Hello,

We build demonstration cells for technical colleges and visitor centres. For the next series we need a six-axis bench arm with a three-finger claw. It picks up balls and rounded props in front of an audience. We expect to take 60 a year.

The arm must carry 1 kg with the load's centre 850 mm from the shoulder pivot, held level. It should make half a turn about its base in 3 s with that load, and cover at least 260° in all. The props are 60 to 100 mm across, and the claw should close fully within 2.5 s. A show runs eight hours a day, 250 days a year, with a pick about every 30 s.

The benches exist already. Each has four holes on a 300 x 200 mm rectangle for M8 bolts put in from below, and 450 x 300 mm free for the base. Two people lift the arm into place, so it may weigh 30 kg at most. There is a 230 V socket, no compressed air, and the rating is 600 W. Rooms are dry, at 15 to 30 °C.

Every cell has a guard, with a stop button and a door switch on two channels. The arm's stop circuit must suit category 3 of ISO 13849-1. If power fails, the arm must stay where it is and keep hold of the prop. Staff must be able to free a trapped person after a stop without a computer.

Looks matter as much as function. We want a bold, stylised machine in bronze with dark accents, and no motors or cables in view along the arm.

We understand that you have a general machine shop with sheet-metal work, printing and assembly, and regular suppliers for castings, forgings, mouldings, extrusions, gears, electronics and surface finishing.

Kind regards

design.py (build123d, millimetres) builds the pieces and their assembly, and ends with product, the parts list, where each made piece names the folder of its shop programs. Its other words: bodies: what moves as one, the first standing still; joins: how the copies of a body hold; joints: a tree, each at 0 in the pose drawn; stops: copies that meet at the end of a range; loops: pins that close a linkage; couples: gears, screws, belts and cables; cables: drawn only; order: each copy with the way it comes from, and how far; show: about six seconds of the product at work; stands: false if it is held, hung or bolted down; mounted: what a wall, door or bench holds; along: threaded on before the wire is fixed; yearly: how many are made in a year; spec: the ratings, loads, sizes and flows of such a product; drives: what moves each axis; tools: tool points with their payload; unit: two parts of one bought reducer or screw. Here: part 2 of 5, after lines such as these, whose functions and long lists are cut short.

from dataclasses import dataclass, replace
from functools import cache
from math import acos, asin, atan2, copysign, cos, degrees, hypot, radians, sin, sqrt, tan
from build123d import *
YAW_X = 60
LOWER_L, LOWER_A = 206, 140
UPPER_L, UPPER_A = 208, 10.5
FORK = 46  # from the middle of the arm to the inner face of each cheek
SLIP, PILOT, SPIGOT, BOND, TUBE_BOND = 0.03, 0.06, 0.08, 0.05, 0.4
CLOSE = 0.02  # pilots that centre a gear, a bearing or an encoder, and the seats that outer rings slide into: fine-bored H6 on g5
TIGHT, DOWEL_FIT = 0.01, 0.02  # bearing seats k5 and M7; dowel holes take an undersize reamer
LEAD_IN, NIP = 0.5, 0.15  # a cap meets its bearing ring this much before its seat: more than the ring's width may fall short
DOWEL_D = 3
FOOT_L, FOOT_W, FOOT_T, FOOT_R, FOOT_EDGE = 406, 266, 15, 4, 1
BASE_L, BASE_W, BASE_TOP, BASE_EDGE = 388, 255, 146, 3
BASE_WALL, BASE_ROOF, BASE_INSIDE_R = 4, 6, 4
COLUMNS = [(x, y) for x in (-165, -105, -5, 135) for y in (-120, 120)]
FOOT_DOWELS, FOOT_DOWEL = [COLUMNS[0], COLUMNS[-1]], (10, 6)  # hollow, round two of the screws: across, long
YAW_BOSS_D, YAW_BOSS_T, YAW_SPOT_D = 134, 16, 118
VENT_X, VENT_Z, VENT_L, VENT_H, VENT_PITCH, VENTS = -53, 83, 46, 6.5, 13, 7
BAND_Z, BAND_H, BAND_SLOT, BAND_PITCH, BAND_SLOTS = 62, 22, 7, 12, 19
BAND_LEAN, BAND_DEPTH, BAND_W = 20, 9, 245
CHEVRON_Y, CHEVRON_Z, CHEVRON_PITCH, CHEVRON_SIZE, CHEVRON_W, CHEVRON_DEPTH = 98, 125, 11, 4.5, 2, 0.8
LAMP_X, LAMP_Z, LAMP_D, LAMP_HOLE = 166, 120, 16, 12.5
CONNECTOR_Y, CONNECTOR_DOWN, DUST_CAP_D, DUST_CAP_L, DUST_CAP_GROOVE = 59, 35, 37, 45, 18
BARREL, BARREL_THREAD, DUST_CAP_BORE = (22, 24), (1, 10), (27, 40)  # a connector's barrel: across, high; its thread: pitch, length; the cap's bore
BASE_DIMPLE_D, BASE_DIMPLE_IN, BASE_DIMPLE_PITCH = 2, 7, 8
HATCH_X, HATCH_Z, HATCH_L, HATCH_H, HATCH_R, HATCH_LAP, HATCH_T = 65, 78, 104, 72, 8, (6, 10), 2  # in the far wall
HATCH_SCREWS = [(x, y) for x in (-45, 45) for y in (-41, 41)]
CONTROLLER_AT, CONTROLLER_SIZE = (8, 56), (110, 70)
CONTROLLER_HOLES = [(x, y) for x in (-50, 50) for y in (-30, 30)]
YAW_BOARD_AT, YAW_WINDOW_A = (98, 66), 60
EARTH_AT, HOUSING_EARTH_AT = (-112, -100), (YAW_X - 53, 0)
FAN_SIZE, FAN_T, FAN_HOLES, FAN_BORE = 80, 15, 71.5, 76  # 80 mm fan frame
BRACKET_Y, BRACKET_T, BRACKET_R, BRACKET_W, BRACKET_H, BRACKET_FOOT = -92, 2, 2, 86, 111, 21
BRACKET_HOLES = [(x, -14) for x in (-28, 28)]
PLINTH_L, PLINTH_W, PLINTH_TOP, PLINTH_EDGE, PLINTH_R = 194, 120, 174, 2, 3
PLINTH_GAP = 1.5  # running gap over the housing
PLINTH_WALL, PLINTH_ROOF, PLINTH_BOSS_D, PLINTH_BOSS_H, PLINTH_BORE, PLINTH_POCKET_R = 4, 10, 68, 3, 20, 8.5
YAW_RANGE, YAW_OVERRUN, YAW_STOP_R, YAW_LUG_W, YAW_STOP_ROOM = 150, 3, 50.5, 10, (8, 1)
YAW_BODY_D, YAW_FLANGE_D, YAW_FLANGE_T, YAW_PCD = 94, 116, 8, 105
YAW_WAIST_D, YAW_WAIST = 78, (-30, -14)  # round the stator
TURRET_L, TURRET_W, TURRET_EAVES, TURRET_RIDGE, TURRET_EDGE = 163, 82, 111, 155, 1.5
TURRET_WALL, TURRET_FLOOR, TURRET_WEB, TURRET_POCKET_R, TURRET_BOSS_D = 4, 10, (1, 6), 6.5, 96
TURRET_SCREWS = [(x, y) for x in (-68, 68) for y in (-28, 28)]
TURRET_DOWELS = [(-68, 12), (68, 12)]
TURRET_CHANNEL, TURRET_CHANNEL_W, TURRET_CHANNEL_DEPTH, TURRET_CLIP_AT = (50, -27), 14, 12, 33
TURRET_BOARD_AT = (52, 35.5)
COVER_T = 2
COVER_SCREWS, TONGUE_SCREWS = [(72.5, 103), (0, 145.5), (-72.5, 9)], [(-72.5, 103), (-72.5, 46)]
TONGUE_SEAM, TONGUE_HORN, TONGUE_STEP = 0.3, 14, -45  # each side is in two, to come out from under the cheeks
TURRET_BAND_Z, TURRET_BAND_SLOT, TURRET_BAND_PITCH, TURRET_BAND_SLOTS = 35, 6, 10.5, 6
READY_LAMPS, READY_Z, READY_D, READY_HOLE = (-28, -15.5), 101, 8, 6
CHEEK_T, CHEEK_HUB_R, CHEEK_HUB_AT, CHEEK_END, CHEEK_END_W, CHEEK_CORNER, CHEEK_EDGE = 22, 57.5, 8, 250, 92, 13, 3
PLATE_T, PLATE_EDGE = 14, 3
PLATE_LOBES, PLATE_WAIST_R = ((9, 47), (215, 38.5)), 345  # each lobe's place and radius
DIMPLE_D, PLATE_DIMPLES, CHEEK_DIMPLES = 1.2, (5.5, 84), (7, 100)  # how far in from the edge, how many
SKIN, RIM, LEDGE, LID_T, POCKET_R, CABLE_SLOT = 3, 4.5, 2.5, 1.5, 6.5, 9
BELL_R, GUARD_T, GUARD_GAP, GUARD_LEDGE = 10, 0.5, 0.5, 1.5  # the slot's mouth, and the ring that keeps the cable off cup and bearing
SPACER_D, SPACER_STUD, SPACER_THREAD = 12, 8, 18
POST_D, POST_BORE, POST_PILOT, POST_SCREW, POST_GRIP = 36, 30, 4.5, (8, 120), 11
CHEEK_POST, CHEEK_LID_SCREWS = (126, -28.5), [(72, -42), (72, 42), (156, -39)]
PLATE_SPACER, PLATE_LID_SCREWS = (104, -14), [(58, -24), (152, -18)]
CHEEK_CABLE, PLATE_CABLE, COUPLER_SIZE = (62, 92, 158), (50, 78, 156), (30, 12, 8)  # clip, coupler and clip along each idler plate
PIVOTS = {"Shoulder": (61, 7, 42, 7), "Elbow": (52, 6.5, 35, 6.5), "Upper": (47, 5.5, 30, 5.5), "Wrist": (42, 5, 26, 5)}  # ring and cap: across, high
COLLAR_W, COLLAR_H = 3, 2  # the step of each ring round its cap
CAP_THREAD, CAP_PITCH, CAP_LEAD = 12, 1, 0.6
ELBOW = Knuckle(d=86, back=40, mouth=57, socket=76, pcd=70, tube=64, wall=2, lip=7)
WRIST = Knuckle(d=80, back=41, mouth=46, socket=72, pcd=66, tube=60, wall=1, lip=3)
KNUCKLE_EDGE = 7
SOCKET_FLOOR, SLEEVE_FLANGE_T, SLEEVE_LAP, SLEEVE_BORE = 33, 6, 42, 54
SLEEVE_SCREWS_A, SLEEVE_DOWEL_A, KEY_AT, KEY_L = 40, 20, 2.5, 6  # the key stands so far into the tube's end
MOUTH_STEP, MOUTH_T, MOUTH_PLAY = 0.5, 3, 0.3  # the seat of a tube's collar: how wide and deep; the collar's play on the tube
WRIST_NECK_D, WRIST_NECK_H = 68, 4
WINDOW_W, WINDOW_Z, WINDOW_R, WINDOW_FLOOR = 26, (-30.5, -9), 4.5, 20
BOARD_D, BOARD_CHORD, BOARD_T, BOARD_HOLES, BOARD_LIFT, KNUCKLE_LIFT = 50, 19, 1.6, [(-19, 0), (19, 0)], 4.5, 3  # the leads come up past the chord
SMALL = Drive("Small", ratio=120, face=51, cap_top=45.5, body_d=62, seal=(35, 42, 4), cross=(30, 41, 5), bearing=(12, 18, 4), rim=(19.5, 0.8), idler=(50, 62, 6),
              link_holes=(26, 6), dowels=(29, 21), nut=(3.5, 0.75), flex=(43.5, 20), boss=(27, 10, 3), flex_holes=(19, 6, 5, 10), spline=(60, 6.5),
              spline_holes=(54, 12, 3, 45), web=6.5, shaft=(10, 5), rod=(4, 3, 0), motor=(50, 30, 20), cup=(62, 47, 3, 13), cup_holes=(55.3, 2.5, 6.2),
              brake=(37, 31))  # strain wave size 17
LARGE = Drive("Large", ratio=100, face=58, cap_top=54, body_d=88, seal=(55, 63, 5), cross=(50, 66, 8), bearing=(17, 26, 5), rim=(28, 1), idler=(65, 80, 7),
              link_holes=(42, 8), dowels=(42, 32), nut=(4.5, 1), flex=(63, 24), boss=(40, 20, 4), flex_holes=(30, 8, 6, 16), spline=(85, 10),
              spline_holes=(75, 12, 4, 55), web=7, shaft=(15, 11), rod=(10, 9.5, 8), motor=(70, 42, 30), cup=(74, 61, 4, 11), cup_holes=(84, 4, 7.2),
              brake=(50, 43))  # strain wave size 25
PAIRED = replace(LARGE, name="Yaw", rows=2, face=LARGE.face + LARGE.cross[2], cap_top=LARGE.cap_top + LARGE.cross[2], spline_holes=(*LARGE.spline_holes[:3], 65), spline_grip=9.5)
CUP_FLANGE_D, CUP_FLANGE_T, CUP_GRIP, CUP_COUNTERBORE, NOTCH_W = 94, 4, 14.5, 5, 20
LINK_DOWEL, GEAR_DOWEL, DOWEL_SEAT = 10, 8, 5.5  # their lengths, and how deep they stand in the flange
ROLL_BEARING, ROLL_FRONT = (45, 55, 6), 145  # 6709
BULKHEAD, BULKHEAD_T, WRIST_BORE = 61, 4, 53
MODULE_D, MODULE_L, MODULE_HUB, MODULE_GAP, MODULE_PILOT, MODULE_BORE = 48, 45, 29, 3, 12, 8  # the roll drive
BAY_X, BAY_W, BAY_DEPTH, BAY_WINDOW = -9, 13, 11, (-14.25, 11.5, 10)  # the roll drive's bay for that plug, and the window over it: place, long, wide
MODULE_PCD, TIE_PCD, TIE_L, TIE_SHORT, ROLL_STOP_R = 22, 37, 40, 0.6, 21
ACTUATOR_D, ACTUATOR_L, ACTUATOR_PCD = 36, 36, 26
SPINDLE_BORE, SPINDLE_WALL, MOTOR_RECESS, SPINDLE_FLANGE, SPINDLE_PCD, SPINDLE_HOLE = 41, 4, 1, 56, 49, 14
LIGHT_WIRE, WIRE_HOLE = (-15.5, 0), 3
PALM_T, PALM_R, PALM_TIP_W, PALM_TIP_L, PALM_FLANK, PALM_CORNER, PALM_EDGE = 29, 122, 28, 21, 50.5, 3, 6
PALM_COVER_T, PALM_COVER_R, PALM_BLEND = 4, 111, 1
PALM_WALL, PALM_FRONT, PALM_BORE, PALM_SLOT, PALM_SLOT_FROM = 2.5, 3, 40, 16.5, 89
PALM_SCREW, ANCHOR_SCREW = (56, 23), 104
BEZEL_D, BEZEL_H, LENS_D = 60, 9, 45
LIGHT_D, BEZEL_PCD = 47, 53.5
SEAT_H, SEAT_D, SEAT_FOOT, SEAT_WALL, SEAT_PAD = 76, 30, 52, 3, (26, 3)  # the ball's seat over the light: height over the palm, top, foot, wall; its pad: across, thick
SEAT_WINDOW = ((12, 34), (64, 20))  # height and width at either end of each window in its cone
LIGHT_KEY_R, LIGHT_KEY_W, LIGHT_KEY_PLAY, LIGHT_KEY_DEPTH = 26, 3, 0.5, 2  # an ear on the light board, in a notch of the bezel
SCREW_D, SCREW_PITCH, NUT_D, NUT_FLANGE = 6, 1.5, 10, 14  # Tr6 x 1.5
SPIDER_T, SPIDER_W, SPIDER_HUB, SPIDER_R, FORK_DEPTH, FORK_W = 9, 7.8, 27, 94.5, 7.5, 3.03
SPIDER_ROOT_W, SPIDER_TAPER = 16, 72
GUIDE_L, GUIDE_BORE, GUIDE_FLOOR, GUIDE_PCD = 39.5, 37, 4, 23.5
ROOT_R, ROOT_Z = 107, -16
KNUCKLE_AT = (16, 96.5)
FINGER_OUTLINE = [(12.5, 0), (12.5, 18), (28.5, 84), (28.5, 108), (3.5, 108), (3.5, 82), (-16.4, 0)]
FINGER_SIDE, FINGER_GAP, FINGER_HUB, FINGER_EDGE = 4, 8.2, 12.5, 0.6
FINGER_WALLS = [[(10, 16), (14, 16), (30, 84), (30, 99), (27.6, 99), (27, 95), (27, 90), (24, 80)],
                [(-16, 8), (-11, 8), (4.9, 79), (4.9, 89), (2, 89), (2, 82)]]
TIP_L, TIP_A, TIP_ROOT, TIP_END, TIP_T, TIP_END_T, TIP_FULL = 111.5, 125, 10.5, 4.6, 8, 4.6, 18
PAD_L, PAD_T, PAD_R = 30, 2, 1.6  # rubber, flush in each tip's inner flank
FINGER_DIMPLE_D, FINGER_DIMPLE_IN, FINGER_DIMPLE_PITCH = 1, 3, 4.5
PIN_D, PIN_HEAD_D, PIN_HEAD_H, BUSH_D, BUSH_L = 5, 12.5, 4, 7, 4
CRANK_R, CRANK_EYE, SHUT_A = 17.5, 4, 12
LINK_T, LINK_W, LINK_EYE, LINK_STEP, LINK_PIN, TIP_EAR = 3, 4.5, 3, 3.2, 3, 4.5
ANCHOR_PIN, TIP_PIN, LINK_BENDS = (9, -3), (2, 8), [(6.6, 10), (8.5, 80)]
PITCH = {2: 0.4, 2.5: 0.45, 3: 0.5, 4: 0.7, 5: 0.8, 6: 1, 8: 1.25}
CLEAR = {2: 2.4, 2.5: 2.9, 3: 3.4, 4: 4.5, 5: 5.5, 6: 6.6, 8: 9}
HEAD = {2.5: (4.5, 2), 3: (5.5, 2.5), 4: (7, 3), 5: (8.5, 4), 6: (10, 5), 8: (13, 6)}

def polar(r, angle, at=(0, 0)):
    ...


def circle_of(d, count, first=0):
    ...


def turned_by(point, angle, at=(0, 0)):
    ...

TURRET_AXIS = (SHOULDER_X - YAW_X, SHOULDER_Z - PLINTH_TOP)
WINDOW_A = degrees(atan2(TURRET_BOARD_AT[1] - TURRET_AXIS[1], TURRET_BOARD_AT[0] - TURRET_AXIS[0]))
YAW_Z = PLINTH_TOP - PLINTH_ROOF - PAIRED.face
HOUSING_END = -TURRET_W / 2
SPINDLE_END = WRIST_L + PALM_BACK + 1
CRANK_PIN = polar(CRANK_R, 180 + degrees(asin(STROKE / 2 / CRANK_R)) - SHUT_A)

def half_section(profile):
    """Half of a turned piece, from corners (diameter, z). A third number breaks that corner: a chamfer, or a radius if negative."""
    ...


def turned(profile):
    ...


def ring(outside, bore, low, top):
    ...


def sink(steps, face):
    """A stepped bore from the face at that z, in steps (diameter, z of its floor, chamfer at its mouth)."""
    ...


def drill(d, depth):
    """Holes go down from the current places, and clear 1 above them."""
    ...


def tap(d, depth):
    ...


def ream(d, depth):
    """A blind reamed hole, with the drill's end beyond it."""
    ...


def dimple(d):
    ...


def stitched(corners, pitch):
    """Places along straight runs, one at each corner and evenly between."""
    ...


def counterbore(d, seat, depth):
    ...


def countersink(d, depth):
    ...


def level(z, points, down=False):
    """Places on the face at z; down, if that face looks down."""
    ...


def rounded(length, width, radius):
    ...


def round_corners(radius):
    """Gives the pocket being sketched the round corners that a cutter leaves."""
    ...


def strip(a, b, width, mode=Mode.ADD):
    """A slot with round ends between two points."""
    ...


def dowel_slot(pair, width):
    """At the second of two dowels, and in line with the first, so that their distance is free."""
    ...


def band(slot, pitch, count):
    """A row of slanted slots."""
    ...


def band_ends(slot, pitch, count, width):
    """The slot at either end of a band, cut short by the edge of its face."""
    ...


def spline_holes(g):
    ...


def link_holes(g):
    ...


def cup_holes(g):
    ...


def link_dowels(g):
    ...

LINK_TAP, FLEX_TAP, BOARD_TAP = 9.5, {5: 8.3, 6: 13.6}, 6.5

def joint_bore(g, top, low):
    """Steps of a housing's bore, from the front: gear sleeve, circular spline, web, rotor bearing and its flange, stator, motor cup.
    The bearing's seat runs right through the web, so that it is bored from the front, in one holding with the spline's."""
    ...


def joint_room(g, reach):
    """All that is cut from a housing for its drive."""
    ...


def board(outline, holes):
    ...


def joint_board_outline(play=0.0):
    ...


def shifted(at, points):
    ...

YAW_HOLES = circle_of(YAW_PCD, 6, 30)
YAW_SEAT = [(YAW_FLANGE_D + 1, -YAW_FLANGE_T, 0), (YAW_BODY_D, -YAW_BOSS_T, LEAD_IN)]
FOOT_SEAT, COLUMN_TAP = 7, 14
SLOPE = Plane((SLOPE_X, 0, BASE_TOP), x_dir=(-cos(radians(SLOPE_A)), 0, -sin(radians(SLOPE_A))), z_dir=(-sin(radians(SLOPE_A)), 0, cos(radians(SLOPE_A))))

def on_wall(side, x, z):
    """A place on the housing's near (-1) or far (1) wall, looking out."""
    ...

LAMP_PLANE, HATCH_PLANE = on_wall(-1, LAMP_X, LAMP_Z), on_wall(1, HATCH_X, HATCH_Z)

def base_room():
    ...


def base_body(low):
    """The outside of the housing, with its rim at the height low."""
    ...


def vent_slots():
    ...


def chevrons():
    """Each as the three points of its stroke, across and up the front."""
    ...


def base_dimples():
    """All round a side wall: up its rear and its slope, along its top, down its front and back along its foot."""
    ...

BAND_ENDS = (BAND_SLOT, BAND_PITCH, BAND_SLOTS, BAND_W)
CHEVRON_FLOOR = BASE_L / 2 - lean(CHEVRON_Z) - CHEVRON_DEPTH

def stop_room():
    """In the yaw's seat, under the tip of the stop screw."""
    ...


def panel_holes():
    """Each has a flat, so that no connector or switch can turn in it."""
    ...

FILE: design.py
@cache
def make_base_housing():
    with BuildPart() as housing:
        add(base_body(FOOT_T))
        add(base_room(), mode=Mode.SUBTRACT)
        with Locations((YAW_X, 0, BASE_TOP)):  # seat of the yaw joint
            sink(YAW_SEAT, 0)
            sink([(YAW_SPOT_D, -YAW_BOSS_T, 0)], -YAW_BOSS_T - 5)
        extrude(Plane.XY.offset(BASE_TOP - YAW_FLANGE_T) * stop_room(), YAW_STOP_ROOM[1], dir=(0, 0, -1), mode=Mode.SUBTRACT)
        with level(BASE_TOP, shifted((YAW_X, 0), YAW_HOLES)):
            drill(CLEAR[5], YAW_BOSS_T)
        with level(BASE_TOP, [HOUSING_EARTH_AT]):
            drill(4, YAW_BOSS_T)  # M4
        with level(FOOT_T, COLUMNS, down=True):
            tap(6, COLUMN_TAP)
        with level(FOOT_T, FOOT_DOWELS, down=True):
            drill(FOOT_DOWEL[0], FOOT_DOWEL[1] / 2 + 0.3)
        extrude(Plane.XZ * Pos(VENT_X, VENT_Z) * vent_slots(), BASE_W, both=True, mode=Mode.SUBTRACT)
        for slots in (band(BAND_SLOT, BAND_PITCH, BAND_SLOTS), band_ends(*BAND_ENDS)):
            extrude(Plane.YZ.offset(BASE_L / 2) * Pos(0, BAND_Z) * slots, BAND_DEPTH, dir=(-1, 0, 0), mode=Mode.SUBTRACT)
        extrude(Plane.XZ * Pos(HATCH_X, HATCH_Z) * rounded(HATCH_L, HATCH_H, HATCH_R), -BASE_W, mode=Mode.SUBTRACT)
        with Locations(HATCH_PLANE), Locations(HATCH_SCREWS):
            drill(3, BASE_WALL + 1)  # M3
        with Locations(*[Plane(on_wall(side, x, z).origin, z_dir=(0, side, 0)) for side in (-1, 1) for x, z in base_dimples()]):
            dimple(BASE_DIMPLE_D)
        with BuildSketch(Plane.YZ.offset(CHEVRON_FLOOR)):
            for upper, tip, lower in chevrons():
                strip(upper, tip, CHEVRON_W)
                strip(tip, lower, CHEVRON_W)
        extrude(amount=BASE_WALL, mode=Mode.SUBTRACT)
        with Locations(LAMP_PLANE):
            drill(LAMP_HOLE, BASE_WALL + 1)
        extrude(SLOPE * panel_holes(), BASE_WALL + 1, dir=-SLOPE.z_dir, mode=Mode.SUBTRACT)
    return housing.part


@cache
def hatch_outline():
    with BuildSketch() as outline:
        RectangleRounded(HATCH_L + 2 * HATCH_LAP[0], HATCH_H + 2 * HATCH_LAP[1], HATCH_R)
        with Locations(HATCH_SCREWS):
            Circle(CLEAR[3] / 2, mode=Mode.SUBTRACT)
    return outline.sketch


@cache
def make_hatch():
    """Behind it are both fuses and the sockets of controller and yaw board; the mains lies on the other side."""
    with BuildPart() as hatch:
        extrude(hatch_outline(), HATCH_T)
    return hatch.part


DUST_CAP_THREAD, CAP_CORE = (BARREL[1] - BARREL_THREAD[1], BARREL[1]), BARREL[0] - BARREL_THREAD[0]


def connector_cap_profile(thread_bore=BARREL[0]):
    low, top, (mouth, depth) = DUST_CAP_GROOVE - 1.5, DUST_CAP_GROOVE + 1.5, DUST_CAP_BORE
    return [(0, DUST_CAP_L), (DUST_CAP_D, DUST_CAP_L, -1.5), (DUST_CAP_D, top), (DUST_CAP_D - 2, top), (DUST_CAP_D - 2, low), (DUST_CAP_D, low), (DUST_CAP_D, 0, 0.3),
            (mouth, 0, LEAD_IN), (mouth, DUST_CAP_THREAD[0]), (thread_bore, DUST_CAP_THREAD[0]),
            *[(thread_bore, DUST_CAP_THREAD[1] + 4), (CAP_CORE, DUST_CAP_THREAD[1] + 4)] * (thread_bore != CAP_CORE), (CAP_CORE, depth), (0, depth)]


@cache
def make_connector_cap():
    """Screws by hand on a connector's coupling thread while no plug is in. With it off, the barrel stands free on the slope."""
    return turned(connector_cap_profile())


FAN_PLACES = [(x * FAN_HOLES / 2, VENT_Z - FOOT_T + y * FAN_HOLES / 2) for x in (-1, 1) for y in (-1, 1)]


@cache
def make_fan_bracket():
    with BuildPart() as bracket:
        with BuildSketch(Plane.YZ) as side:
            Polygon((-BRACKET_FOOT, 0), (0, 0), (0, BRACKET_H), (-BRACKET_T, BRACKET_H), (-BRACKET_T, BRACKET_T), (-BRACKET_FOOT, BRACKET_T), align=None)
            fillet(side.vertices().sort_by_distance((0, 0, 0))[0], BRACKET_R + BRACKET_T)
            fillet(side.vertices().sort_by_distance((-BRACKET_T, BRACKET_T, 0))[0], BRACKET_R)
        extrude(amount=BRACKET_W / 2, both=True)
        with BuildSketch(Plane.XZ):
            with Locations((0, VENT_Z - FOOT_T)):
                Circle(FAN_BORE / 2)
            with Locations(FAN_PLACES):
                Circle(CLEAR[4] / 2)
        extrude(amount=BRACKET_T, mode=Mode.SUBTRACT)
        with level(BRACKET_T, BRACKET_HOLES):
            drill(CLEAR[4], BRACKET_T)
    return bracket.part


@cache
def make_controller_board():
    return board(RectangleRounded(*CONTROLLER_SIZE, 3), CONTROLLER_HOLES)


YAW_TOP = BASE_TOP - YAW_Z
YAW_WINDOW_TOP = LARGE.cup_top + 8
YAW_STOP = polar(YAW_STOP_R, 180 - YAW_WINDOW_A)


def yaw_housing_profile():
    bore = joint_bore(LARGE, YAW_TOP, HOUSING_END)
    return [(*bore[0], LEAD_IN), (YAW_FLANGE_D, YAW_TOP, LEAD_IN), (YAW_FLANGE_D, YAW_TOP - YAW_FLANGE_T, LEAD_IN), (YAW_BODY_D - SPIGOT, YAW_TOP - YAW_FLANGE_T),
            (YAW_BODY_D - SPIGOT, YAW_WAIST[1]), (YAW_WAIST_D, YAW_WAIST[1]), (YAW_WAIST_D, YAW_WAIST[0]), (YAW_BODY_D - SPIGOT, YAW_WAIST[0]),
            (YAW_BODY_D - SPIGOT, HOUSING_END, LEAD_IN), (*bore[-1], LEAD_IN), *bore[-2:0:-1]]


@cache
def make_yaw_housing():
    with BuildPart() as housing:
        revolve(half_section(yaw_housing_profile()), Axis.Z)
        with level(LARGE.spline_low, spline_holes(LARGE)):
            tap(4, PAIRED.spline_tap)
        with level(HOUSING_END, cup_holes(LARGE), down=True):
            tap(*LARGE.cup_holes[1:])
        for d, places in ((5, YAW_HOLES), (6, [YAW_STOP])):  # tapped through
            with level(YAW_TOP, places):
                drill(d, YAW_FLANGE_T)
        with Locations((0, 0, HOUSING_END)):
            Box(YAW_BODY_D, NOTCH_W, YAW_WINDOW_TOP - HOUSING_END, align=(Align.MIN, Align.CENTER, Align.MIN), mode=Mode.SUBTRACT)
    return housing.part


PLINTH_H = PLINTH_TOP - BASE_TOP - PLINTH_GAP
LINK_SEAT = 3.8  # from a flange to the heads of its screws


def plinth_outline():
    return rounded(PLINTH_L, PLINTH_W, PLINTH_R)


@cache
def plinth_hollow(with_boss):
    """It leaves a lug, which meets the head of the stop screw just past either end of the yaw's range."""
    half = 180 - YAW_RANGE - YAW_OVERRUN - 2 * degrees(asin((YAW_LUG_W + HEAD[6][0]) / 4 / YAW_STOP_R))
    with BuildSketch() as hollow:
        Rectangle(PLINTH_L - 2 * PLINTH_WALL, PLINTH_W - 2 * PLINTH_WALL)
        SlotArc(CenterArc((0, 0), YAW_STOP_R, -half, 2 * half, mode=Mode.PRIVATE), YAW_LUG_W, mode=Mode.SUBTRACT)
        if with_boss:
            Circle(PLINTH_BOSS_D / 2, mode=Mode.SUBTRACT)
            Polygon((0, 0), polar(YAW_STOP_R, -half), (YAW_STOP_R, 0), polar(YAW_STOP_R, half), align=None, mode=Mode.SUBTRACT)
        round_corners(PLINTH_POCKET_R)
    return hollow.sketch


@cache
def plinth_wings():
    """Beside the turret the roof carries nothing, and is as thin as the walls."""
    width = 2 * PLINTH_POCKET_R + 1
    with BuildSketch() as wings:
        with GridLocations(0, PLINTH_W - 2 * PLINTH_WALL - width, 1, 2):
            RectangleRounded(PLINTH_L - 2 * PLINTH_WALL, width, PLINTH_POCKET_R)
    return wings.sketch


@cache
def make_plinth():
    """Its top is at z = 0."""
    boss = -PLINTH_ROOF - PLINTH_BOSS_H
    with BuildPart() as plinth:
        extrude(plinth_outline(), -PLINTH_H)
        fillet(plinth.edges().group_by(Axis.Z)[-1], PLINTH_EDGE)
        for z, room in ((boss, plinth_hollow(False)), (-PLINTH_ROOF, plinth_hollow(True)), (-PLINTH_WALL, plinth_wings())):
            extrude(Plane.XY.offset(z) * room, PLINTH_H, dir=(0, 0, -1), mode=Mode.SUBTRACT)
        sink([(LARGE.seal[0], -PLINTH_ROOF, LEAD_IN)], boss)
        with level(0, link_holes(LARGE)):
            counterbore(5, PLINTH_ROOF - LINK_SEAT, PLINTH_ROOF)
        for d, places in ((PLINTH_BORE, [(0, 0)]), (CLEAR[6], TURRET_SCREWS), (5 - DOWEL_FIT, TURRET_DOWELS), (DOWEL_D, link_dowels(LARGE))):
            with level(0, places):
                drill(d, PLINTH_ROOF)
    return plinth.part


# ======== Turret: x forward and z up from the yaw axis on the plinth ========

TURRET_HALF = TURRET_W / 2 - COVER_T
SHOULDER_PLANE = Plane((TURRET_AXIS[0], 0, TURRET_AXIS[1]), x_dir=(cos(radians(WINDOW_A)), 0, sin(radians(WINDOW_A))), z_dir=(0, 1, 0))
COVER_TAP, TURRET_WINDOW_Y, TURRET_WINDOW_W = 4.8, -18, 28
TURRET_BOARD_A = WINDOW_A + 90
TURRET_BOARD_HOLES = [turned_by(p, TURRET_BOARD_A, TURRET_BOARD_AT) for p in BOARD_HOLES]
TURRET_BAND_ENDS = (TURRET_BAND_SLOT, TURRET_BAND_PITCH, TURRET_BAND_SLOTS, 2 * TURRET_HALF - 3)
READY_DEPTH = 19


@cache
def turret_outline():
    with BuildSketch() as outline:
        Polygon((-TURRET_L / 2, 0), (TURRET_L / 2, 0), (TURRET_L / 2, TURRET_EAVES), (0, TURRET_RIDGE), (-TURRET_L / 2, TURRET_EAVES), align=None)
        fillet(outline.vertices().filter_by(lambda v: v.Y > 0), TURRET_EDGE)
    return outline.sketch


@cache
def turret_pocket(board_room):
    """The room round the shoulder's boss, under either cover."""
    x, roof = TURRET_L / 2 - TURRET_WALL, TURRET_WALL / cos(atan2(TURRET_RIDGE - TURRET_EAVES, TURRET_L / 2))
    with BuildSketch() as pocket:
        Polygon((-x, TURRET_FLOOR), (x, TURRET_FLOOR), (x, TURRET_EAVES - roof + 2), (0, TURRET_RIDGE - roof), (-x, TURRET_EAVES - roof + 2), align=None)
        with Locations(*COVER_SCREWS, *TONGUE_SCREWS, (TURRET_SCREWS[0][0], TURRET_FLOOR)):
            Circle(8, mode=Mode.SUBTRACT)
        with Locations(TURRET_AXIS):
            Circle(TURRET_BOSS_D / 2, mode=Mode.SUBTRACT)
            Rectangle(TURRET_BOSS_D / 2, TURRET_RIDGE, align=(Align.CENTER, Align.MAX), mode=Mode.SUBTRACT)
        if board_room:
            add(Pos(*TURRET_BOARD_AT) * Rot(0, 0, TURRET_BOARD_A) * joint_board_outline(1))
        round_corners(TURRET_POCKET_R)
    return pocket.sketch


@cache
def turret_window():
    """Gap in the boss for the shoulder's cables."""
    with BuildSketch() as window:
        strip(polar(LARGE.cup[0] / 2 - TURRET_WINDOW_W / 2, WINDOW_A, TURRET_AXIS), TURRET_BOARD_AT, TURRET_WINDOW_W)
    return window.sketch


@cache
def make_turret():
    near, far = TURRET_WEB
    with BuildPart() as turret:
        extrude(Plane.XZ * turret_outline(), TURRET_HALF, both=True)
        with BuildSketch(Plane.XZ), Locations(TURRET_AXIS):
            Circle(TURRET_BOSS_D / 2 - 0.5)
        extrude(amount=TURRET_W / 2, both=True)
        extrude(Plane.XZ.offset(-near) * turret_pocket(True), TURRET_W, dir=(0, -1, 0), mode=Mode.SUBTRACT)
        extrude(Plane.XZ.offset(-far) * turret_pocket(False), TURRET_W, dir=(0, 1, 0), mode=Mode.SUBTRACT)
        extrude(Plane.XZ.offset(-TURRET_WINDOW_Y) * turret_window(), TURRET_W, dir=(0, -1, 0), mode=Mode.SUBTRACT)
        with Locations(SHOULDER_PLANE):
            add(joint_room(LARGE, TURRET_W), mode=Mode.SUBTRACT)
            with level(HOUSING_END, cup_holes(LARGE), down=True):
                tap(*LARGE.cup_holes[1:])
        for side in (-1, 1):
            with Locations(*[Plane((x, side * TURRET_HALF, z), z_dir=(0, side, 0)) for x, z in COVER_SCREWS + TONGUE_SCREWS]):
                tap(3, COVER_TAP)
        with Locations(Plane.XZ.offset(-near)), Locations(TURRET_BOARD_HOLES):
            drill(3, far - near)  # M3
        with level(0, TURRET_SCREWS, down=True):
            tap(6, TURRET_FLOOR + 2 * PITCH[6])
        with level(0, TURRET_DOWELS[:1], down=True):
            drill(5, TURRET_FLOOR + 1)
        extrude(dowel_slot(TURRET_DOWELS, 5), TURRET_FLOOR + 1, mode=Mode.SUBTRACT)
        with BuildSketch():  # cable way from the yaw joint
            strip((0, 0), TURRET_CHANNEL, TURRET_CHANNEL_W)
        extrude(amount=TURRET_CHANNEL_DEPTH, mode=Mode.SUBTRACT)
        front = Plane.YZ.offset(TURRET_L / 2)
        for slots in (band(TURRET_BAND_SLOT, TURRET_BAND_PITCH, TURRET_BAND_SLOTS), band_ends(*TURRET_BAND_ENDS)):
            extrude(front * Pos(0, TURRET_BAND_Z) * slots, TURRET_WALL + 0.5, dir=(-1, 0, 0), mode=Mode.SUBTRACT)
        with Locations(front), Locations([(y, READY_Z) for y in READY_LAMPS]):
            drill(READY_HOLE, READY_DEPTH)
    return turret.part


def tongue_room(front, inset):
    """The part of the turret's side that lies behind the shoulder's boss."""
    half, z = TURRET_BOSS_D / 2 - 0.2 - inset, TURRET_AXIS[1]
    return [(front, z - half), (front, z + half), (TONGUE_STEP - inset, z + half), (TONGUE_STEP - inset, TURRET_RIDGE), (-TURRET_L, TURRET_RIDGE), (-TURRET_L, z - half)]


@cache
def turret_side():
    with BuildSketch() as side:
        add(turret_outline())
        with Locations(TURRET_AXIS):
            Circle(TURRET_BOSS_D / 2 - 0.2, mode=Mode.SUBTRACT)
        with Locations(COVER_SCREWS + TONGUE_SCREWS):
            Circle(CLEAR[3] / 2, mode=Mode.SUBTRACT)
    return side.sketch


@cache
def turret_cover_outline():
    with BuildSketch() as outline:
        add(turret_side())
        Polygon(*tongue_room(TURRET_AXIS[0], 0), align=None, mode=Mode.SUBTRACT)
    return outline.sketch


@cache
def cover_tongue_outline():
    with BuildSketch() as outline:
        add(turret_side())
        Polygon(*tongue_room(TURRET_AXIS[0] - TONGUE_HORN, TONGUE_SEAM), align=None, mode=Mode.INTERSECT)
    return outline.sketch


@cache
def make_turret_cover():
    """With its screws out it slides forward, and bares the shoulder's board."""
    with BuildPart() as cover:
        extrude(turret_cover_outline(), COVER_T, dir=(0, 0, 1))
    return cover.part


@cache
def make_cover_tongue():
    with BuildPart() as tongue:
        extrude(cover_tongue_outline(), COVER_T, dir=(0, 0, 1))
    return tongue.part


# ======== Twin-plate links: x from joint to joint, z outward from the inner face ========

@cache
def cheek_outline(inset=0.0):
    corner = (CHEEK_END - CHEEK_CORNER, CHEEK_END_W / 2 - CHEEK_CORNER)
    run = (corner[0] - CHEEK_HUB_AT, corner[1])
    normal = degrees(atan2(run[1], run[0]) + acos((CHEEK_HUB_R - CHEEK_CORNER) / hypot(*run)))
    hub, tip = CHEEK_HUB_R - inset, CHEEK_CORNER - inset
    with BuildSketch() as outline:
        with BuildLine() as half:
            a, b = polar(hub, normal, (CHEEK_HUB_AT, 0)), polar(tip, normal, corner)
            RadiusArc((CHEEK_HUB_AT - hub, 0), a, hub)
            Line(a, b)
            RadiusArc(b, polar(tip, 0, corner), tip)
            Line(polar(tip, 0, corner), (CHEEK_END - inset, 0))
            mirror(half.line, Plane.XZ)
        make_face()
    return outline.sketch


@cache
def plate_outline(inset=0.0):
    (x0, r0), (x1, r1) = PLATE_LOBES
    a, b, span = r0 + PLATE_WAIST_R, r1 + PLATE_WAIST_R, x1 - x0
    first, second = degrees(acos((a * a + span * span - b * b) / (2 * a * span))), 180 - degrees(acos((b * b + span * span - a * a) / (2 * b * span)))
    with BuildSketch() as outline:
        with BuildLine() as half:
            p, q = polar(r0 - inset, first, (x0, 0)), polar(r1 - inset, second, (x1, 0))
            RadiusArc((x0 - r0 + inset, 0), p, r0 - inset)
            RadiusArc(p, q, -PLATE_WAIST_R - inset)
            RadiusArc(q, (x1 + r1 - inset, 0), r1 - inset)
            mirror(half.line, Plane.XZ)
        make_face()
    return outline.sketch


@dataclass(frozen=True)
class Link:
    outline: object
    t: float
    edge: float
    joints: tuple  # place and size of each
    spacer: tuple  # where the two plates are tied
    screws: tuple
    cable: tuple
    dimples: tuple


LOWER = Link(cheek_outline, CHEEK_T, CHEEK_EDGE, ((0, LARGE), (LOWER_L, SMALL)), CHEEK_POST, tuple(CHEEK_LID_SCREWS), CHEEK_CABLE, CHEEK_DIMPLES)

UPPER = Link(plate_outline, PLATE_T, PLATE_EDGE, ((0, SMALL), (UPPER_L, SMALL)), PLATE_SPACER, tuple(PLATE_LID_SCREWS), PLATE_CABLE, PLATE_DIMPLES)
DRIVE, IDLER = 1, -1  # the idler plate is turned over, so its y runs the other way
LID_TAP, SPACER_TAP, POST_TAP = 5.5, 8, POST_GRIP + 1.9
POST_SEAT = POST_SCREW[1] - POST_GRIP - 2 * FORK - POST_PILOT  # of the screw's head, from the drive cheek's inner face


def sided(points, side):
    return [(x, side * y) for x, y in points]


def between_hubs(link, side, inset):
    """Starts a sketch with the plate's face between its two hubs. On one side it stops short of them, so that a lid slides out past the joints."""
    (start, first), (end, second) = link.joints
    add(link.outline(RIM + inset))
    with Locations((start, 0)):
        Rectangle(end - start, 200, align=(Align.MIN, Align.CENTER), mode=Mode.INTERSECT)
    for x, g in link.joints:
        strip((x, 0), (x, -100 * side), max(g.idler[1], g.body_d) + 8 + 2 * inset, Mode.SUBTRACT)


@cache
def lid_outline(link, side, play=0.0):
    with BuildSketch() as outline:
        between_hubs(link, side, play)
        round_corners(POCKET_R + LEDGE - play)
    return outline.sketch


@cache
def link_pocket(link, side):
    with BuildSketch() as pocket:
        between_hubs(link, side, LEDGE)
        for (x, y), boss in zip(sided([link.spacer, *link.screws], side), [POST_D + 5 if link is LOWER else SPACER_D + 3] + [9] * len(link.screws)):
            strip((x, y), (x, 3 * y), boss, Mode.SUBTRACT)
        round_corners(POCKET_R)
    return pocket.sketch


def loop_room(g):
    """Across the room in an idler plate where the cable lies in its loop."""
    return g.idler[1] - 4 - 2 * GUARD_LEDGE


@cache
def cable_way(link):
    """A slot from hub to hub, with a bell mouth at either end."""
    with BuildSketch() as slot:
        strip((link.joints[0][0], 0), (link.joints[1][0], 0), CABLE_SLOT)
        for x, g in link.joints:
            with Locations((x, 0)):
                Circle(loop_room(g) / 2)
        fillet(slot.vertices().filter_by(lambda v: abs(v.Y) > 1), BELL_R)
    return slot.sketch


def hub_recess(link, side, g):
    """Steps in a plate's inner face: the pilot of an output flange, or an idler bearing's seat, the guard's ledge and the cable's room behind it."""
    if side == IDLER:
        return [(g.idler[1] + CLOSE, g.idler[2], LEAD_IN), (g.idler[1] - 4, g.idler[2] + GUARD_GAP + GUARD_T, 0), (loop_room(g), link.t - SKIN, 0)]
    return [(g.body_d + 2, g.cap_top + 1 - FORK, 0)] * (g is LARGE) + [(g.seal[0], g.face - FORK, LEAD_IN)]


def dimples(link):
    inset, count = link.dimples
    path = link.outline(inset).wire()
    return [tuple(path @ (k / count))[:2] for k in range(count)]


POST_STEPS = [(POST_D, POST_PILOT, LID_T + LEAD_IN)]


@cache
def make_link_plate(link, side):
    """A cheek or an upper plate. The driven one is screwed and dowelled to the output flanges; the idler runs on the motor cups and hides the cable."""
    floor, tie = link.t - SKIN, sided([link.spacer], side)
    with BuildPart() as plate:
        extrude(link.outline(), link.t, dir=(0, 0, 1))
        fillet(plate.edges().group_by(Axis.Z)[-1], link.edge)
        fillet(plate.edges().group_by(Axis.Z)[0], link.edge - 1)
        extrude(lid_outline(link, side), LID_T, dir=(0, 0, 1), mode=Mode.SUBTRACT)
        extrude(link_pocket(link, side), floor, dir=(0, 0, 1), mode=Mode.SUBTRACT)
        for x, g in link.joints:
            with Locations((x, 0)):
                sink(hub_recess(link, side, g), 0)
                if side == DRIVE:
                    with level(link.t, link_holes(g)):
                        counterbore(5, link.t + FORK - g.face - LINK_SEAT, link.t)
                    with level(link.t, link_dowels(g)):
                        drill(DOWEL_D, link.t)
                with Locations((0, 0, link.t)):
                    drill(CAP_THREAD, link.t)  # M12 x 1
        if link is LOWER:
            with Locations(tie):
                sink(POST_STEPS, 0)
        if side == DRIVE:
            with level(link.t, tie):
                counterbore(POST_SCREW[0], link.t - POST_SEAT, link.t) if link is LOWER else countersink(5, link.t)
        else:
            extrude(cable_way(link), floor, mode=Mode.SUBTRACT)
            with level(POST_PILOT if link is LOWER else LID_T, tie, down=True):
                tap(POST_SCREW[0], POST_TAP) if link is LOWER else tap(5, SPACER_TAP)
        with level(LID_T, sided(link.screws, side), down=True):
            tap(3, LID_TAP)
        with level(link.t, dimples(link)):
            dimple(DIMPLE_D)
    return plate.part


@cache
def link_lid_outline(link):
    x, y = link.spacer
    with BuildSketch() as outline:
        add(lid_outline(link, DRIVE, play=0.3))
        if link is LOWER:
            strip((x, y), (x, 3 * y), POST_D + 1, Mode.SUBTRACT)
        else:
            with Locations((x, y)):
                Circle(CLEAR[5] / 2, mode=Mode.SUBTRACT)
        with Locations(list(link.screws)):
            Circle(CLEAR[3] / 2, mode=Mode.SUBTRACT)
    return outline.sketch


@cache
def make_link_lid(link):
    """Closes the pocket in a plate's inner face."""
    with BuildPart() as lid:
        extrude(link_lid_outline(link), LID_T, dir=(0, 0, 1))
    return lid.part


def spacer_profile():
    return [(0, FORK), (SPACER_D, FORK, LEAD_IN), (SPACER_D, -FORK, LEAD_IN), (3.8, -FORK), (3.8, -FORK - 2), (5, -FORK - 2), (5, -FORK - SPACER_STUD, 0.6), (0, -FORK - SPACER_STUD)]


@cache
def make_link_spacer():
    with BuildPart() as spacer:  # M5 at both ends
        revolve(half_section(spacer_profile()), Axis.Z)
        with Locations((0, 0, FORK)):
            tap(5, SPACER_THREAD)
    return spacer.part


def fork_post_profile():
    end = FORK + POST_PILOT
    return [(POST_BORE, end, 0.3), (POST_D - CLOSE, end, 0.3), (POST_D - CLOSE, -end, 0.3), (POST_BORE, -end, 0.3)]


@cache
def make_fork_post():
    """Drawn into a pilot in either cheek by one screw, it closes the lower fork: both cheeks share the yaw's torque, and the elbow's bearing is spared it."""
    return turned(fork_post_profile())


def pivot_ring_profile(name):
    d, h, cap, _ = PIVOTS[name]
    collar = cap + 2 * COLLAR_W
    return [(CAP_THREAD + 0.2, h), (collar, h, -1), (collar, h - COLLAR_H), (d, h - COLLAR_H, -2.5), (d, 0), (CAP_THREAD + 0.2, 0)]


@cache
def make_pivot_ring(name):
    return turned(pivot_ring_profile(name))


def pivot_cap_profile(name):
    ring_h, d, h = PIVOTS[name][1:]
    relief, end = CAP_THREAD - 1.6 * CAP_PITCH, -ring_h - SKIN - CAP_LEAD
    return [(0, h), (d, h, -2), (d, 0, 0.3), (relief, 0), (relief, -2), (CAP_THREAD, -2), (CAP_THREAD, end, CAP_LEAD), (0, end)]


@cache
def make_pivot_cap(name):
    """Turned in by hand, over the flange screws. Its thread ends at the floor that the cable sweeps; only the smooth lead-in stands over it."""
    return turned(pivot_cap_profile(name))


# ======== Knuckles and tubes: z along the tube, the pitch axis along -y ========

PITCH_PLANE = Plane((0, 0, 0), x_dir=(0, 0, 1), z_dir=(0, -1, 0))
SLEEVE_TAP, KEY_A, LIP_SLOPE = 6.8, -90, 25
SLEEVE_FLANGE = SOCKET_FLOOR + SLEEVE_FLANGE_T


def sleeve_holes(k):
    return [polar(k.pcd / 2, a + n * SLEEVE_SCREWS_A) for a in (0, 180) for n in (-1, 0, 1)]


def sleeve_dowel(k):
    return [polar(k.pcd / 2 - 1, SLEEVE_DOWEL_A)]


def radial(r, angle, z):
    return Plane((*polar(r, angle), z), x_dir=(0, 0, 1), z_dir=(*polar(1, angle), 0))


def knuckle_profile(k):
    """Where the lip's radius is wider than the wall, the collar's seat cuts it short."""
    seat = k.socket + 2 * MOUTH_STEP
    wall = (k.d - seat) / 2
    rim = k.mouth - k.lip + sqrt(k.lip ** 2 - max(0, k.lip - wall) ** 2)
    corner = rim - wall * tan(radians(LIP_SLOPE)) * (k.lip > wall)
    return [(k.socket, k.mouth - MOUTH_T, 0.3), (seat, k.mouth - MOUTH_T), (seat, rim), (k.d, corner, -k.lip), (k.d, -k.back, -KNUCKLE_EDGE), (0, -k.back),
            (0, SOCKET_FLOOR), (k.socket, SOCKET_FLOOR)]


@cache
def knuckle_window():
    with BuildSketch() as window:
        with Locations((0, -sum(WINDOW_Z) / 2)):
            RectangleRounded(WINDOW_W, WINDOW_Z[1] - WINDOW_Z[0], WINDOW_R)
    return window.sketch


@cache
def make_knuckle(k):
    """Housing of a small joint, with the socket for its tube."""
    with BuildPart() as knuckle:
        revolve(half_section(knuckle_profile(k)), Axis.Z)
        with Locations(PITCH_PLANE):
            add(joint_room(SMALL, k.d), mode=Mode.SUBTRACT)
            with level(SMALL.cup_top, cup_holes(SMALL), down=True):
                tap(*SMALL.cup_holes[1:])
        extrude(Plane.XY.offset(WINDOW_FLOOR) * knuckle_window(), SOCKET_FLOOR - WINDOW_FLOOR, mode=Mode.SUBTRACT)
        with level(SOCKET_FLOOR, BOARD_HOLES):
            tap(3, BOARD_TAP)
        with level(SOCKET_FLOOR, sleeve_holes(k)):
            tap(3, SLEEVE_TAP)
        with level(SOCKET_FLOOR, sleeve_dowel(k)):
            ream(DOWEL_D - DOWEL_FIT, DOWEL_SEAT + 0.3)
    return knuckle.part


def lap(k):
    """Across a sleeve, where its tube is bonded on."""
    return k.tube - 2 * k.wall - TUBE_BOND


def flange_holes(k):
    """In a sleeve's flange, for its screws and its dowel."""
    for d, places in ((CLEAR[3], sleeve_holes(k)), (DOWEL_D, sleeve_dowel(k))):
        with level(SLEEVE_FLANGE, places):
            drill(d, SLEEVE_FLANGE_T)


def tube_sleeve_profile():
    flange, end = ELBOW.socket - PILOT, SLEEVE_FLANGE + SLEEVE_LAP
    return [(SLEEVE_BORE, end, LEAD_IN), (lap(ELBOW), end, LEAD_IN), (lap(ELBOW), SLEEVE_FLANGE), (flange, SLEEVE_FLANGE, 0.3), (flange, SOCKET_FLOOR, LEAD_IN), (SLEEVE_BORE, SOCKET_FLOOR, LEAD_IN)]


@cache
def make_tube_sleeve():
    """Six screws of 2.5 kN each clamp its flange on the socket's floor, and keep it shut to about 220 N m of bending; a dowel clocks it.
    Its key stands in a notch of the tube, and sets the two elbow axes parallel."""
    with BuildPart() as sleeve:
        revolve(half_section(tube_sleeve_profile()), Axis.Z)
        flange_holes(ELBOW)
        with Locations(radial(lap(ELBOW) / 2, KEY_A, SLEEVE_FLANGE + KEY_AT)):
            drill(DOWEL_D - DOWEL_FIT, KEY_L)
    return sleeve.part


def collar_profile(k):
    """From the knuckle's mouth."""
    outside, bore = k.socket + 2 * MOUTH_STEP - SPIGOT, k.tube + MOUTH_PLAY
    neck = [(WRIST_NECK_D, 0), (WRIST_NECK_D, WRIST_NECK_H, -1.5), (bore, WRIST_NECK_H, 0.3)] if k is WRIST else [(bore, 0, 0.3)]
    return [(bore, -MOUTH_T, 0.3), (outside, -MOUTH_T, 0.3), (outside, 0, 0.5), *neck]


@cache
def make_collar(k):
    """Closes a knuckle's mouth round its tube, and slides up the tube to bare the sleeve's screws."""
    return turned(collar_profile(k))


@cache
def make_carbon_tube(k, start, end):
    with BuildPart() as tube:
        add(ring(k.tube, k.tube - 2 * k.wall, start, end))
        if k is ELBOW:
            with BuildSketch(Plane.XZ), Locations((0, start), (0, end)):  # notches for the keys
                SlotCenterToCenter(2 * KEY_AT + 0.4, DOWEL_D + SLIP, rotation=90)
            extrude(amount=k.tube, mode=Mode.SUBTRACT)
    return tube.part


# ======== Roll joint ========

MODULE_HOLES, TIE_HOLES, ACTUATOR_HOLES, SPINDLE_HOLES = circle_of(MODULE_PCD, 4, 45), circle_of(TIE_PCD, 4, 45), circle_of(ACTUATOR_PCD, 3), circle_of(SPINDLE_PCD, 4, 45)
BULKHEAD_TOP = BULKHEAD + BULKHEAD_T
ROLL_REAR = BULKHEAD_TOP + MODULE_L
SPINDLE_FLOOR = ROLL_REAR + SPINDLE_WALL


def wrist_sleeve_profile():
    flange, seat, floor = WRIST.socket - PILOT, ROLL_BEARING[1] + CLOSE, ROLL_FRONT - ROLL_BEARING[2] - 0.5
    return [(MODULE_PILOT, BULKHEAD_TOP), (WRIST_BORE, BULKHEAD_TOP), (WRIST_BORE, floor), (seat, floor), (seat, ROLL_FRONT, 0.3), (lap(WRIST), ROLL_FRONT, 0.3), (lap(WRIST), SLEEVE_FLANGE),
            (flange, SLEEVE_FLANGE, 0.3), (flange, SOCKET_FLOOR, LEAD_IN), (SLEEVE_BORE, SOCKET_FLOOR, LEAD_IN), (SLEEVE_BORE, BULKHEAD), (MODULE_PILOT, BULKHEAD)]


@cache
def make_wrist_sleeve():
    """Screwed and dowelled into the wrist by its flange. Its bulkhead holds the roll drive, and its mouth the spindle's bearing."""
    with BuildPart() as sleeve:
        revolve(half_section(wrist_sleeve_profile()), Axis.Z)
        with level(BULKHEAD, MODULE_HOLES, down=True):
            countersink(3, BULKHEAD_T)
        with level(BULKHEAD, [(-ROLL_STOP_R, 0)], down=True):
            drill(DOWEL_D - DOWEL_FIT, BULKHEAD_T)
        flange_holes(WRIST)
    return sleeve.part


def roll_spindle_profile(grind=0.0):
    seat, shoulder, ledge, recess = ROLL_BEARING[0] + TIGHT, ROLL_BEARING[0] + 3, SPINDLE_FLOOR + MOTOR_RECESS, ACTUATOR_D + CLOSE
    body, bore, rear = ROLL_BEARING[0] - 0.6, SPINDLE_BORE - grind, ROLL_FRONT - ROLL_BEARING[2] - 1
    return [(bore, SPINDLE_END, LEAD_IN), (SPINDLE_FLANGE - SPIGOT, SPINDLE_END, 0.3), (SPINDLE_FLANGE - SPIGOT, ROLL_FRONT + 1, 0.3), (shoulder, ROLL_FRONT + 1),
            (shoulder, ROLL_FRONT), (seat, ROLL_FRONT), (seat, rear + 0.5), (body, rear), (body, ROLL_REAR, LEAD_IN), (SPINDLE_HOLE, ROLL_REAR), (SPINDLE_HOLE, SPINDLE_FLOOR),
            (recess, SPINDLE_FLOOR), (recess, ledge, 0.3), (bore, ledge)]


@cache
def bay_window():
    x, length, width = BAY_WINDOW
    with BuildSketch() as window:
        with Locations((x, 0)):
            RectangleRounded(length, width, 3.2)
    return window.sketch


@cache
def make_roll_spindle():
    """The roll drive is bolted to its back. The claw's motor stands on its floor, with its plug through the window there, and the guide sleeve runs in its bore."""
    with BuildPart() as spindle:
        revolve(half_section(roll_spindle_profile()), Axis.Z)
        with level(SPINDLE_END, SPINDLE_HOLES):
            drill(3, SPINDLE_END - ROLL_FRONT)  # M3
        with level(ROLL_REAR, TIE_HOLES, down=True):
            drill(3, SPINDLE_WALL + MOTOR_RECESS)  # M3
        with level(ROLL_REAR, ACTUATOR_HOLES, down=True):
            countersink(3, SPINDLE_WALL)
        extrude(Plane.XY.offset(ROLL_REAR) * bay_window(), SPINDLE_WALL + MOTOR_RECESS, dir=(0, 0, 1), mode=Mode.SUBTRACT)
    return spindle.part


# ======== Claw ========

ARMS = (0, 120, 240)
PALM_SCREWS = [turned_by((PALM_SCREW[0], side * PALM_SCREW[1]), a) for a in ARMS for side in (-1, 1)]
ANCHOR_SCREWS = circle_of(2 * ANCHOR_SCREW, 3)
BEZEL_HOLES, GUIDE_HOLES = circle_of(BEZEL_PCD, 3, 60), circle_of(GUIDE_PCD, 3)
PALM_TAP, ANCHOR_TAP, BEZEL_TAP = 7, 4.8, 5.8


@cache
def palm_outline(inset=0.0):
    half, bend = PALM_TIP_W / 2 - inset, PALM_R - PALM_TIP_L
    with BuildSketch() as outline:
        with BuildLine():
            for a in ARMS:
                Polyline(*[turned_by(p, a) for p in ((bend, -half), (PALM_R, -half), (PALM_R, half), (bend, half))])
                ThreePointArc(turned_by((bend, half), a), polar(PALM_FLANK - inset, a + 60), turned_by((bend, -half), a + 120))
        make_face()
        fillet(outline.vertices().filter_by(lambda v: hypot(v.X, v.Y) > PALM_R), PALM_CORNER)
    return outline.sketch


@cache
def finger_slots():
    with BuildSketch() as slots:
        with PolarLocations(PALM_SLOT_FROM, 3):
            RectangleRounded(50, PALM_SLOT, 3.2, align=(Align.MIN, Align.CENTER))
    return slots.sketch


@cache
def palm_pocket():
    with BuildSketch() as pocket:
        add(palm_outline(PALM_WALL))
        with PolarLocations(PALM_SLOT_FROM + 6, 3):
            Rectangle(50, 50, align=(Align.MIN, Align.CENTER), mode=Mode.SUBTRACT)
        with Locations(PALM_SCREWS):
            Circle(4.5, mode=Mode.SUBTRACT)
        round_corners(4.2)
    return pocket.sketch


@cache
def make_palm():
    with BuildPart() as palm:
        extrude(palm_outline(), PALM_T, dir=(0, 0, -1))
        fillet(palm.edges().group_by(Axis.Z)[-1], PALM_BLEND)
        with BuildSketch(Plane.XZ) as heel:
            Polygon((PALM_R + 1, -PALM_T + PALM_EDGE), (PALM_R - PALM_EDGE, -PALM_T + PALM_EDGE), (PALM_R - PALM_EDGE, -PALM_T - 1), (PALM_R + 1, -PALM_T - 1), align=None)
            with Locations((PALM_R - PALM_EDGE, -PALM_T + PALM_EDGE)):
                Circle(PALM_EDGE, mode=Mode.SUBTRACT)
        rounding = extrude(heel.sketch, PALM_TIP_W, both=True, mode=Mode.PRIVATE)
        with PolarLocations(0, 3):
            add(rounding, mode=Mode.SUBTRACT)
        extrude(Plane.XY.offset(-PALM_FRONT) * palm_pocket(), PALM_T, dir=(0, 0, -1), mode=Mode.SUBTRACT)
        extrude(finger_slots(), PALM_T, dir=(0, 0, -1), mode=Mode.SUBTRACT)  # open at the arm's end for the finger to swing
        drill(PALM_BORE, PALM_FRONT)
        with level(-PALM_FRONT, BEZEL_HOLES, down=True):
            countersink(2.5, PALM_FRONT)
        with level(-PALM_T, PALM_SCREWS, down=True):
            tap(3, PALM_TAP)
        with PolarLocations(ROOT_R, 3), Locations(Plane.XZ.shift_origin((0, 0, ROOT_Z))):
            Cylinder(PIN_D / 2, PALM_TIP_W + 1, mode=Mode.SUBTRACT)
    return palm.part


@cache
def palm_cover_outline():
    with BuildSketch() as outline:
        add(palm_outline())
        with PolarLocations(PALM_COVER_R, 3):
            Rectangle(50, 50, align=(Align.MIN, Align.CENTER), mode=Mode.SUBTRACT)
        Circle(SPINDLE_BORE / 2 + 0.2, mode=Mode.SUBTRACT)
    return outline.sketch


@cache
def make_palm_cover():
    """Back of the palm, from z = 0 up. It sits on the roll spindle."""
    with BuildPart() as cover:
        extrude(palm_cover_outline(), PALM_COVER_T, dir=(0, 0, 1))
        add(ring(SPINDLE_FLANGE, 0, 0, 1), mode=Mode.SUBTRACT)
        with level(PALM_COVER_T, SPINDLE_HOLES):
            countersink(3, PALM_COVER_T)
        with level(0, PALM_SCREWS + ANCHOR_SCREWS, down=True):
            countersink(3, PALM_COVER_T)
    return cover.part


@cache
def spider_outline():
    with BuildSketch() as outline:
        Circle(SPIDER_HUB / 2)
        with PolarLocations(0, 3):
            Polygon(*[(x, side * w / 2) for side in (-1, 1) for x, w in ((0, SPIDER_ROOT_W), (SPIDER_TAPER, SPIDER_W), (SPIDER_R, SPIDER_W))[::-side]], align=None)
        fillet(outline.vertices().filter_by(lambda v: hypot(v.X, v.Y) < SPIDER_HUB), 6)
    return outline.sketch


@cache
def make_spider():
    """Three-armed nut carrier. Each fork drives a finger's crank pin."""
    with BuildPart() as spider:
        extrude(spider_outline(), SPIDER_T / 2, both=True)
        Cylinder(NUT_D / 2, SPIDER_T, mode=Mode.SUBTRACT)
        with PolarLocations(SPIDER_R, 3):
            Box(2 * FORK_DEPTH, SPIDER_HUB, FORK_W, mode=Mode.SUBTRACT)
        with level(SPIDER_T / 2, GUIDE_HOLES):
            drill(5, SPIDER_T)  # M5
    return spider.part


def guide_sleeve_profile(grind=0.0):
    outside, hole = SPINDLE_BORE - SLIP + grind, SCREW_D + 1
    return [(hole, 0), (outside, 0, LEAD_IN), (outside, -GUIDE_L, LEAD_IN), (GUIDE_BORE, -GUIDE_L, LEAD_IN), (GUIDE_BORE, -GUIDE_FLOOR), (hole, -GUIDE_FLOOR)]


@cache
def make_guide_sleeve():
    """Slides, greased, in the spindle, over the claw's motor. It takes the tilt of a load on one finger, which the lead screw can't."""
    with BuildPart() as sleeve:
        revolve(half_section(guide_sleeve_profile()), Axis.Z)
        with level(-GUIDE_FLOOR, GUIDE_HOLES, down=True):
            countersink(5, GUIDE_FLOOR)
        with level(0, [LIGHT_WIRE]):
            drill(WIRE_HOLE, GUIDE_FLOOR)
    return sleeve.part


def bezel_profile():
    pad, floor = SEAT_PAD[0] + 0.2, SEAT_H - SEAT_PAD[1]
    return [(0, floor), (pad, floor), (pad, floor + 1), (SEAT_D, floor + 1, -0.8), (SEAT_FOOT, BEZEL_H, -1), (BEZEL_D, BEZEL_H, -1.5), (BEZEL_D, 0, 0.3), (LIGHT_D + 0.4, 0, 0.3),
            (LIGHT_D + 0.4, BEZEL_H - 2), (LENS_D + 0.1, BEZEL_H - 2), (LENS_D + 0.1, BEZEL_H), (SEAT_D - 2 * SEAT_WALL, floor - SEAT_WALL), (0, floor - SEAT_WALL)]


@cache
def seat_window():
    with BuildSketch() as window:
        Polygon(*[(side * w / 2, z) for side in (-1, 1) for z, w in SEAT_WINDOW[::-side]], align=None)
        fillet(window.vertices(), 3)
    return window.sketch


@cache
def light_key(play=0.0):
    with BuildSketch() as key:
        strip((LIGHT_D / 2 - LIGHT_KEY_W, 0), (LIGHT_KEY_R - LIGHT_KEY_W / 2, 0), LIGHT_KEY_W + 2 * play)
    return key.sketch


@cache
def make_bezel():
    """Frames the light, and rises over it to the seat that the claw presses a ball onto. The legs between its windows stand over its screws."""
    with BuildPart() as bezel:
        revolve(half_section(bezel_profile()), Axis.Z)
        for a in ARMS:
            outward = (*polar(1, a), 0)
            extrude(Plane((0, 0, 0), x_dir=(*polar(1, a + 90), 0), z_dir=outward) * seat_window(), BEZEL_D / 2, dir=outward, mode=Mode.SUBTRACT)
        extrude(light_key(LIGHT_KEY_PLAY), LIGHT_KEY_DEPTH, dir=(0, 0, 1), mode=Mode.SUBTRACT)
        with level(0, BEZEL_HOLES, down=True):
            tap(2.5, BEZEL_TAP)
    return bezel.part


@cache
def make_seat_pad():
    d, thick = SEAT_PAD
    return turned([(0, 0), (d, 0), (d, thick), (0, thick)])


def lens_profile():
    return [(0, BEZEL_H), (LENS_D - 0.1, BEZEL_H, 0.3), (LENS_D - 0.1, BEZEL_H - 2), (LIGHT_D, BEZEL_H - 2), (LIGHT_D, BOARD_T), (LIGHT_D - 5, BOARD_T), (LIGHT_D - 5, BEZEL_H - 2.5), (0, BEZEL_H - 2.5)]


@cache
def make_lens():
    """Its skirt holds the light board down."""
    return turned(lens_profile())


@cache
def light_board_outline():
    with BuildSketch() as outline:
        Circle(LIGHT_D / 2)
        add(light_key())
        fillet(outline.vertices().filter_by(lambda v: v.X > 0 and hypot(v.X, v.Y) < LIGHT_D / 2 + 0.1), 1)
    return outline.sketch


@cache
def make_light_board():
    """Its ear keeps the socket underneath between two arms of the spider."""
    with BuildPart() as light:
        extrude(light_board_outline(), BOARD_T, dir=(0, 0, 1))
    return light.part


@cache
def finger_outline():
    with BuildSketch() as outline:
        Polygon(*FINGER_OUTLINE, align=None)
        Circle(FINGER_HUB)
        strip(CRANK_PIN, (-10, 9), 2 * CRANK_EYE)
        strip(CRANK_PIN, (0, -8.4), 2 * CRANK_EYE)
        Polygon(CRANK_PIN, (0, -8.4), (-10, 9), align=None)
    return outline.sketch


FINGER_HOLES = ((BUSH_D, (0, 0)), (PIN_D, KNUCKLE_AT), (LINK_PIN - DOWEL_FIT, CRANK_PIN))
FINGER_DIMPLES = stitched([(x - FINGER_DIMPLE_IN, min(y, FINGER_OUTLINE[3][1] - FINGER_DIMPLE_IN)) for x, y in FINGER_OUTLINE[1:4]], FINGER_DIMPLE_PITCH)


@cache
def finger_walls():
    with BuildSketch() as walls:
        for wall in FINGER_WALLS:
            Polygon(*wall, align=None)
        add(finger_outline(), mode=Mode.INTERSECT)
    return walls.sketch


@cache
def make_finger():
    """One side and both walls of a hollow finger; its outer face is on z = 0."""
    with BuildPart() as finger:
        extrude(finger_outline(), FINGER_SIDE, dir=(0, 0, 1))
        chamfer(finger.faces().sort_by(Axis.Z)[0].edges(), FINGER_EDGE)
        extrude(Plane.XY.offset(FINGER_SIDE) * finger_walls(), FINGER_GAP, dir=(0, 0, 1))
        for d, place in FINGER_HOLES:
            with level(FINGER_SIDE, [place]):
                drill(d, FINGER_SIDE)
        with level(0, FINGER_DIMPLES, down=True):
            dimple(FINGER_DIMPLE_D)
    return finger.part


@cache
def make_finger_plate():
    with BuildPart() as plate:
        extrude(finger_outline(), FINGER_SIDE, dir=(0, 0, 1))
        chamfer(plate.faces().sort_by(Axis.Z)[-1].edges(), FINGER_EDGE)
        for d, place in FINGER_HOLES:
            with level(FINGER_SIDE, [place]):
                drill(d, FINGER_SIDE)
        with level(FINGER_SIDE, FINGER_DIMPLES):
            dimple(FINGER_DIMPLE_D)
    return plate.part


TIP_FLANK = degrees(atan2(TIP_END / 2, TIP_L) + acos(TIP_ROOT / hypot(TIP_L, TIP_END / 2)))
TIP_TAPER = (TIP_T - TIP_END_T) / 2 / (TIP_L - TIP_FULL)
PAD_PLANE = Plane(polar(-PAD_T, TIP_FLANK, (TIP_L, TIP_END / 2)), x_dir=polar(1, TIP_FLANK + 90), z_dir=polar(1, TIP_FLANK))


@cache
def tip_outline():
    with BuildSketch() as outline:
        with BuildLine():
            Polyline(polar(TIP_ROOT, -TIP_FLANK), (TIP_L, -TIP_END / 2), (TIP_L, TIP_END / 2), polar(TIP_ROOT, TIP_FLANK))
            ThreePointArc(polar(TIP_ROOT, TIP_FLANK), (-TIP_ROOT, 0), polar(TIP_ROOT, -TIP_FLANK))
        make_face()
        with Locations(TIP_PIN):  # an ear round the link's pin, inside the finger
            Circle(TIP_EAR)
        fillet(outline.vertices().filter_by(lambda v: abs(hypot(v.X - TIP_PIN[0], v.Y - TIP_PIN[1]) - TIP_EAR) < 0.01 and v.Y > TIP_PIN[1] + 0.1), 5.5)
    return outline.sketch
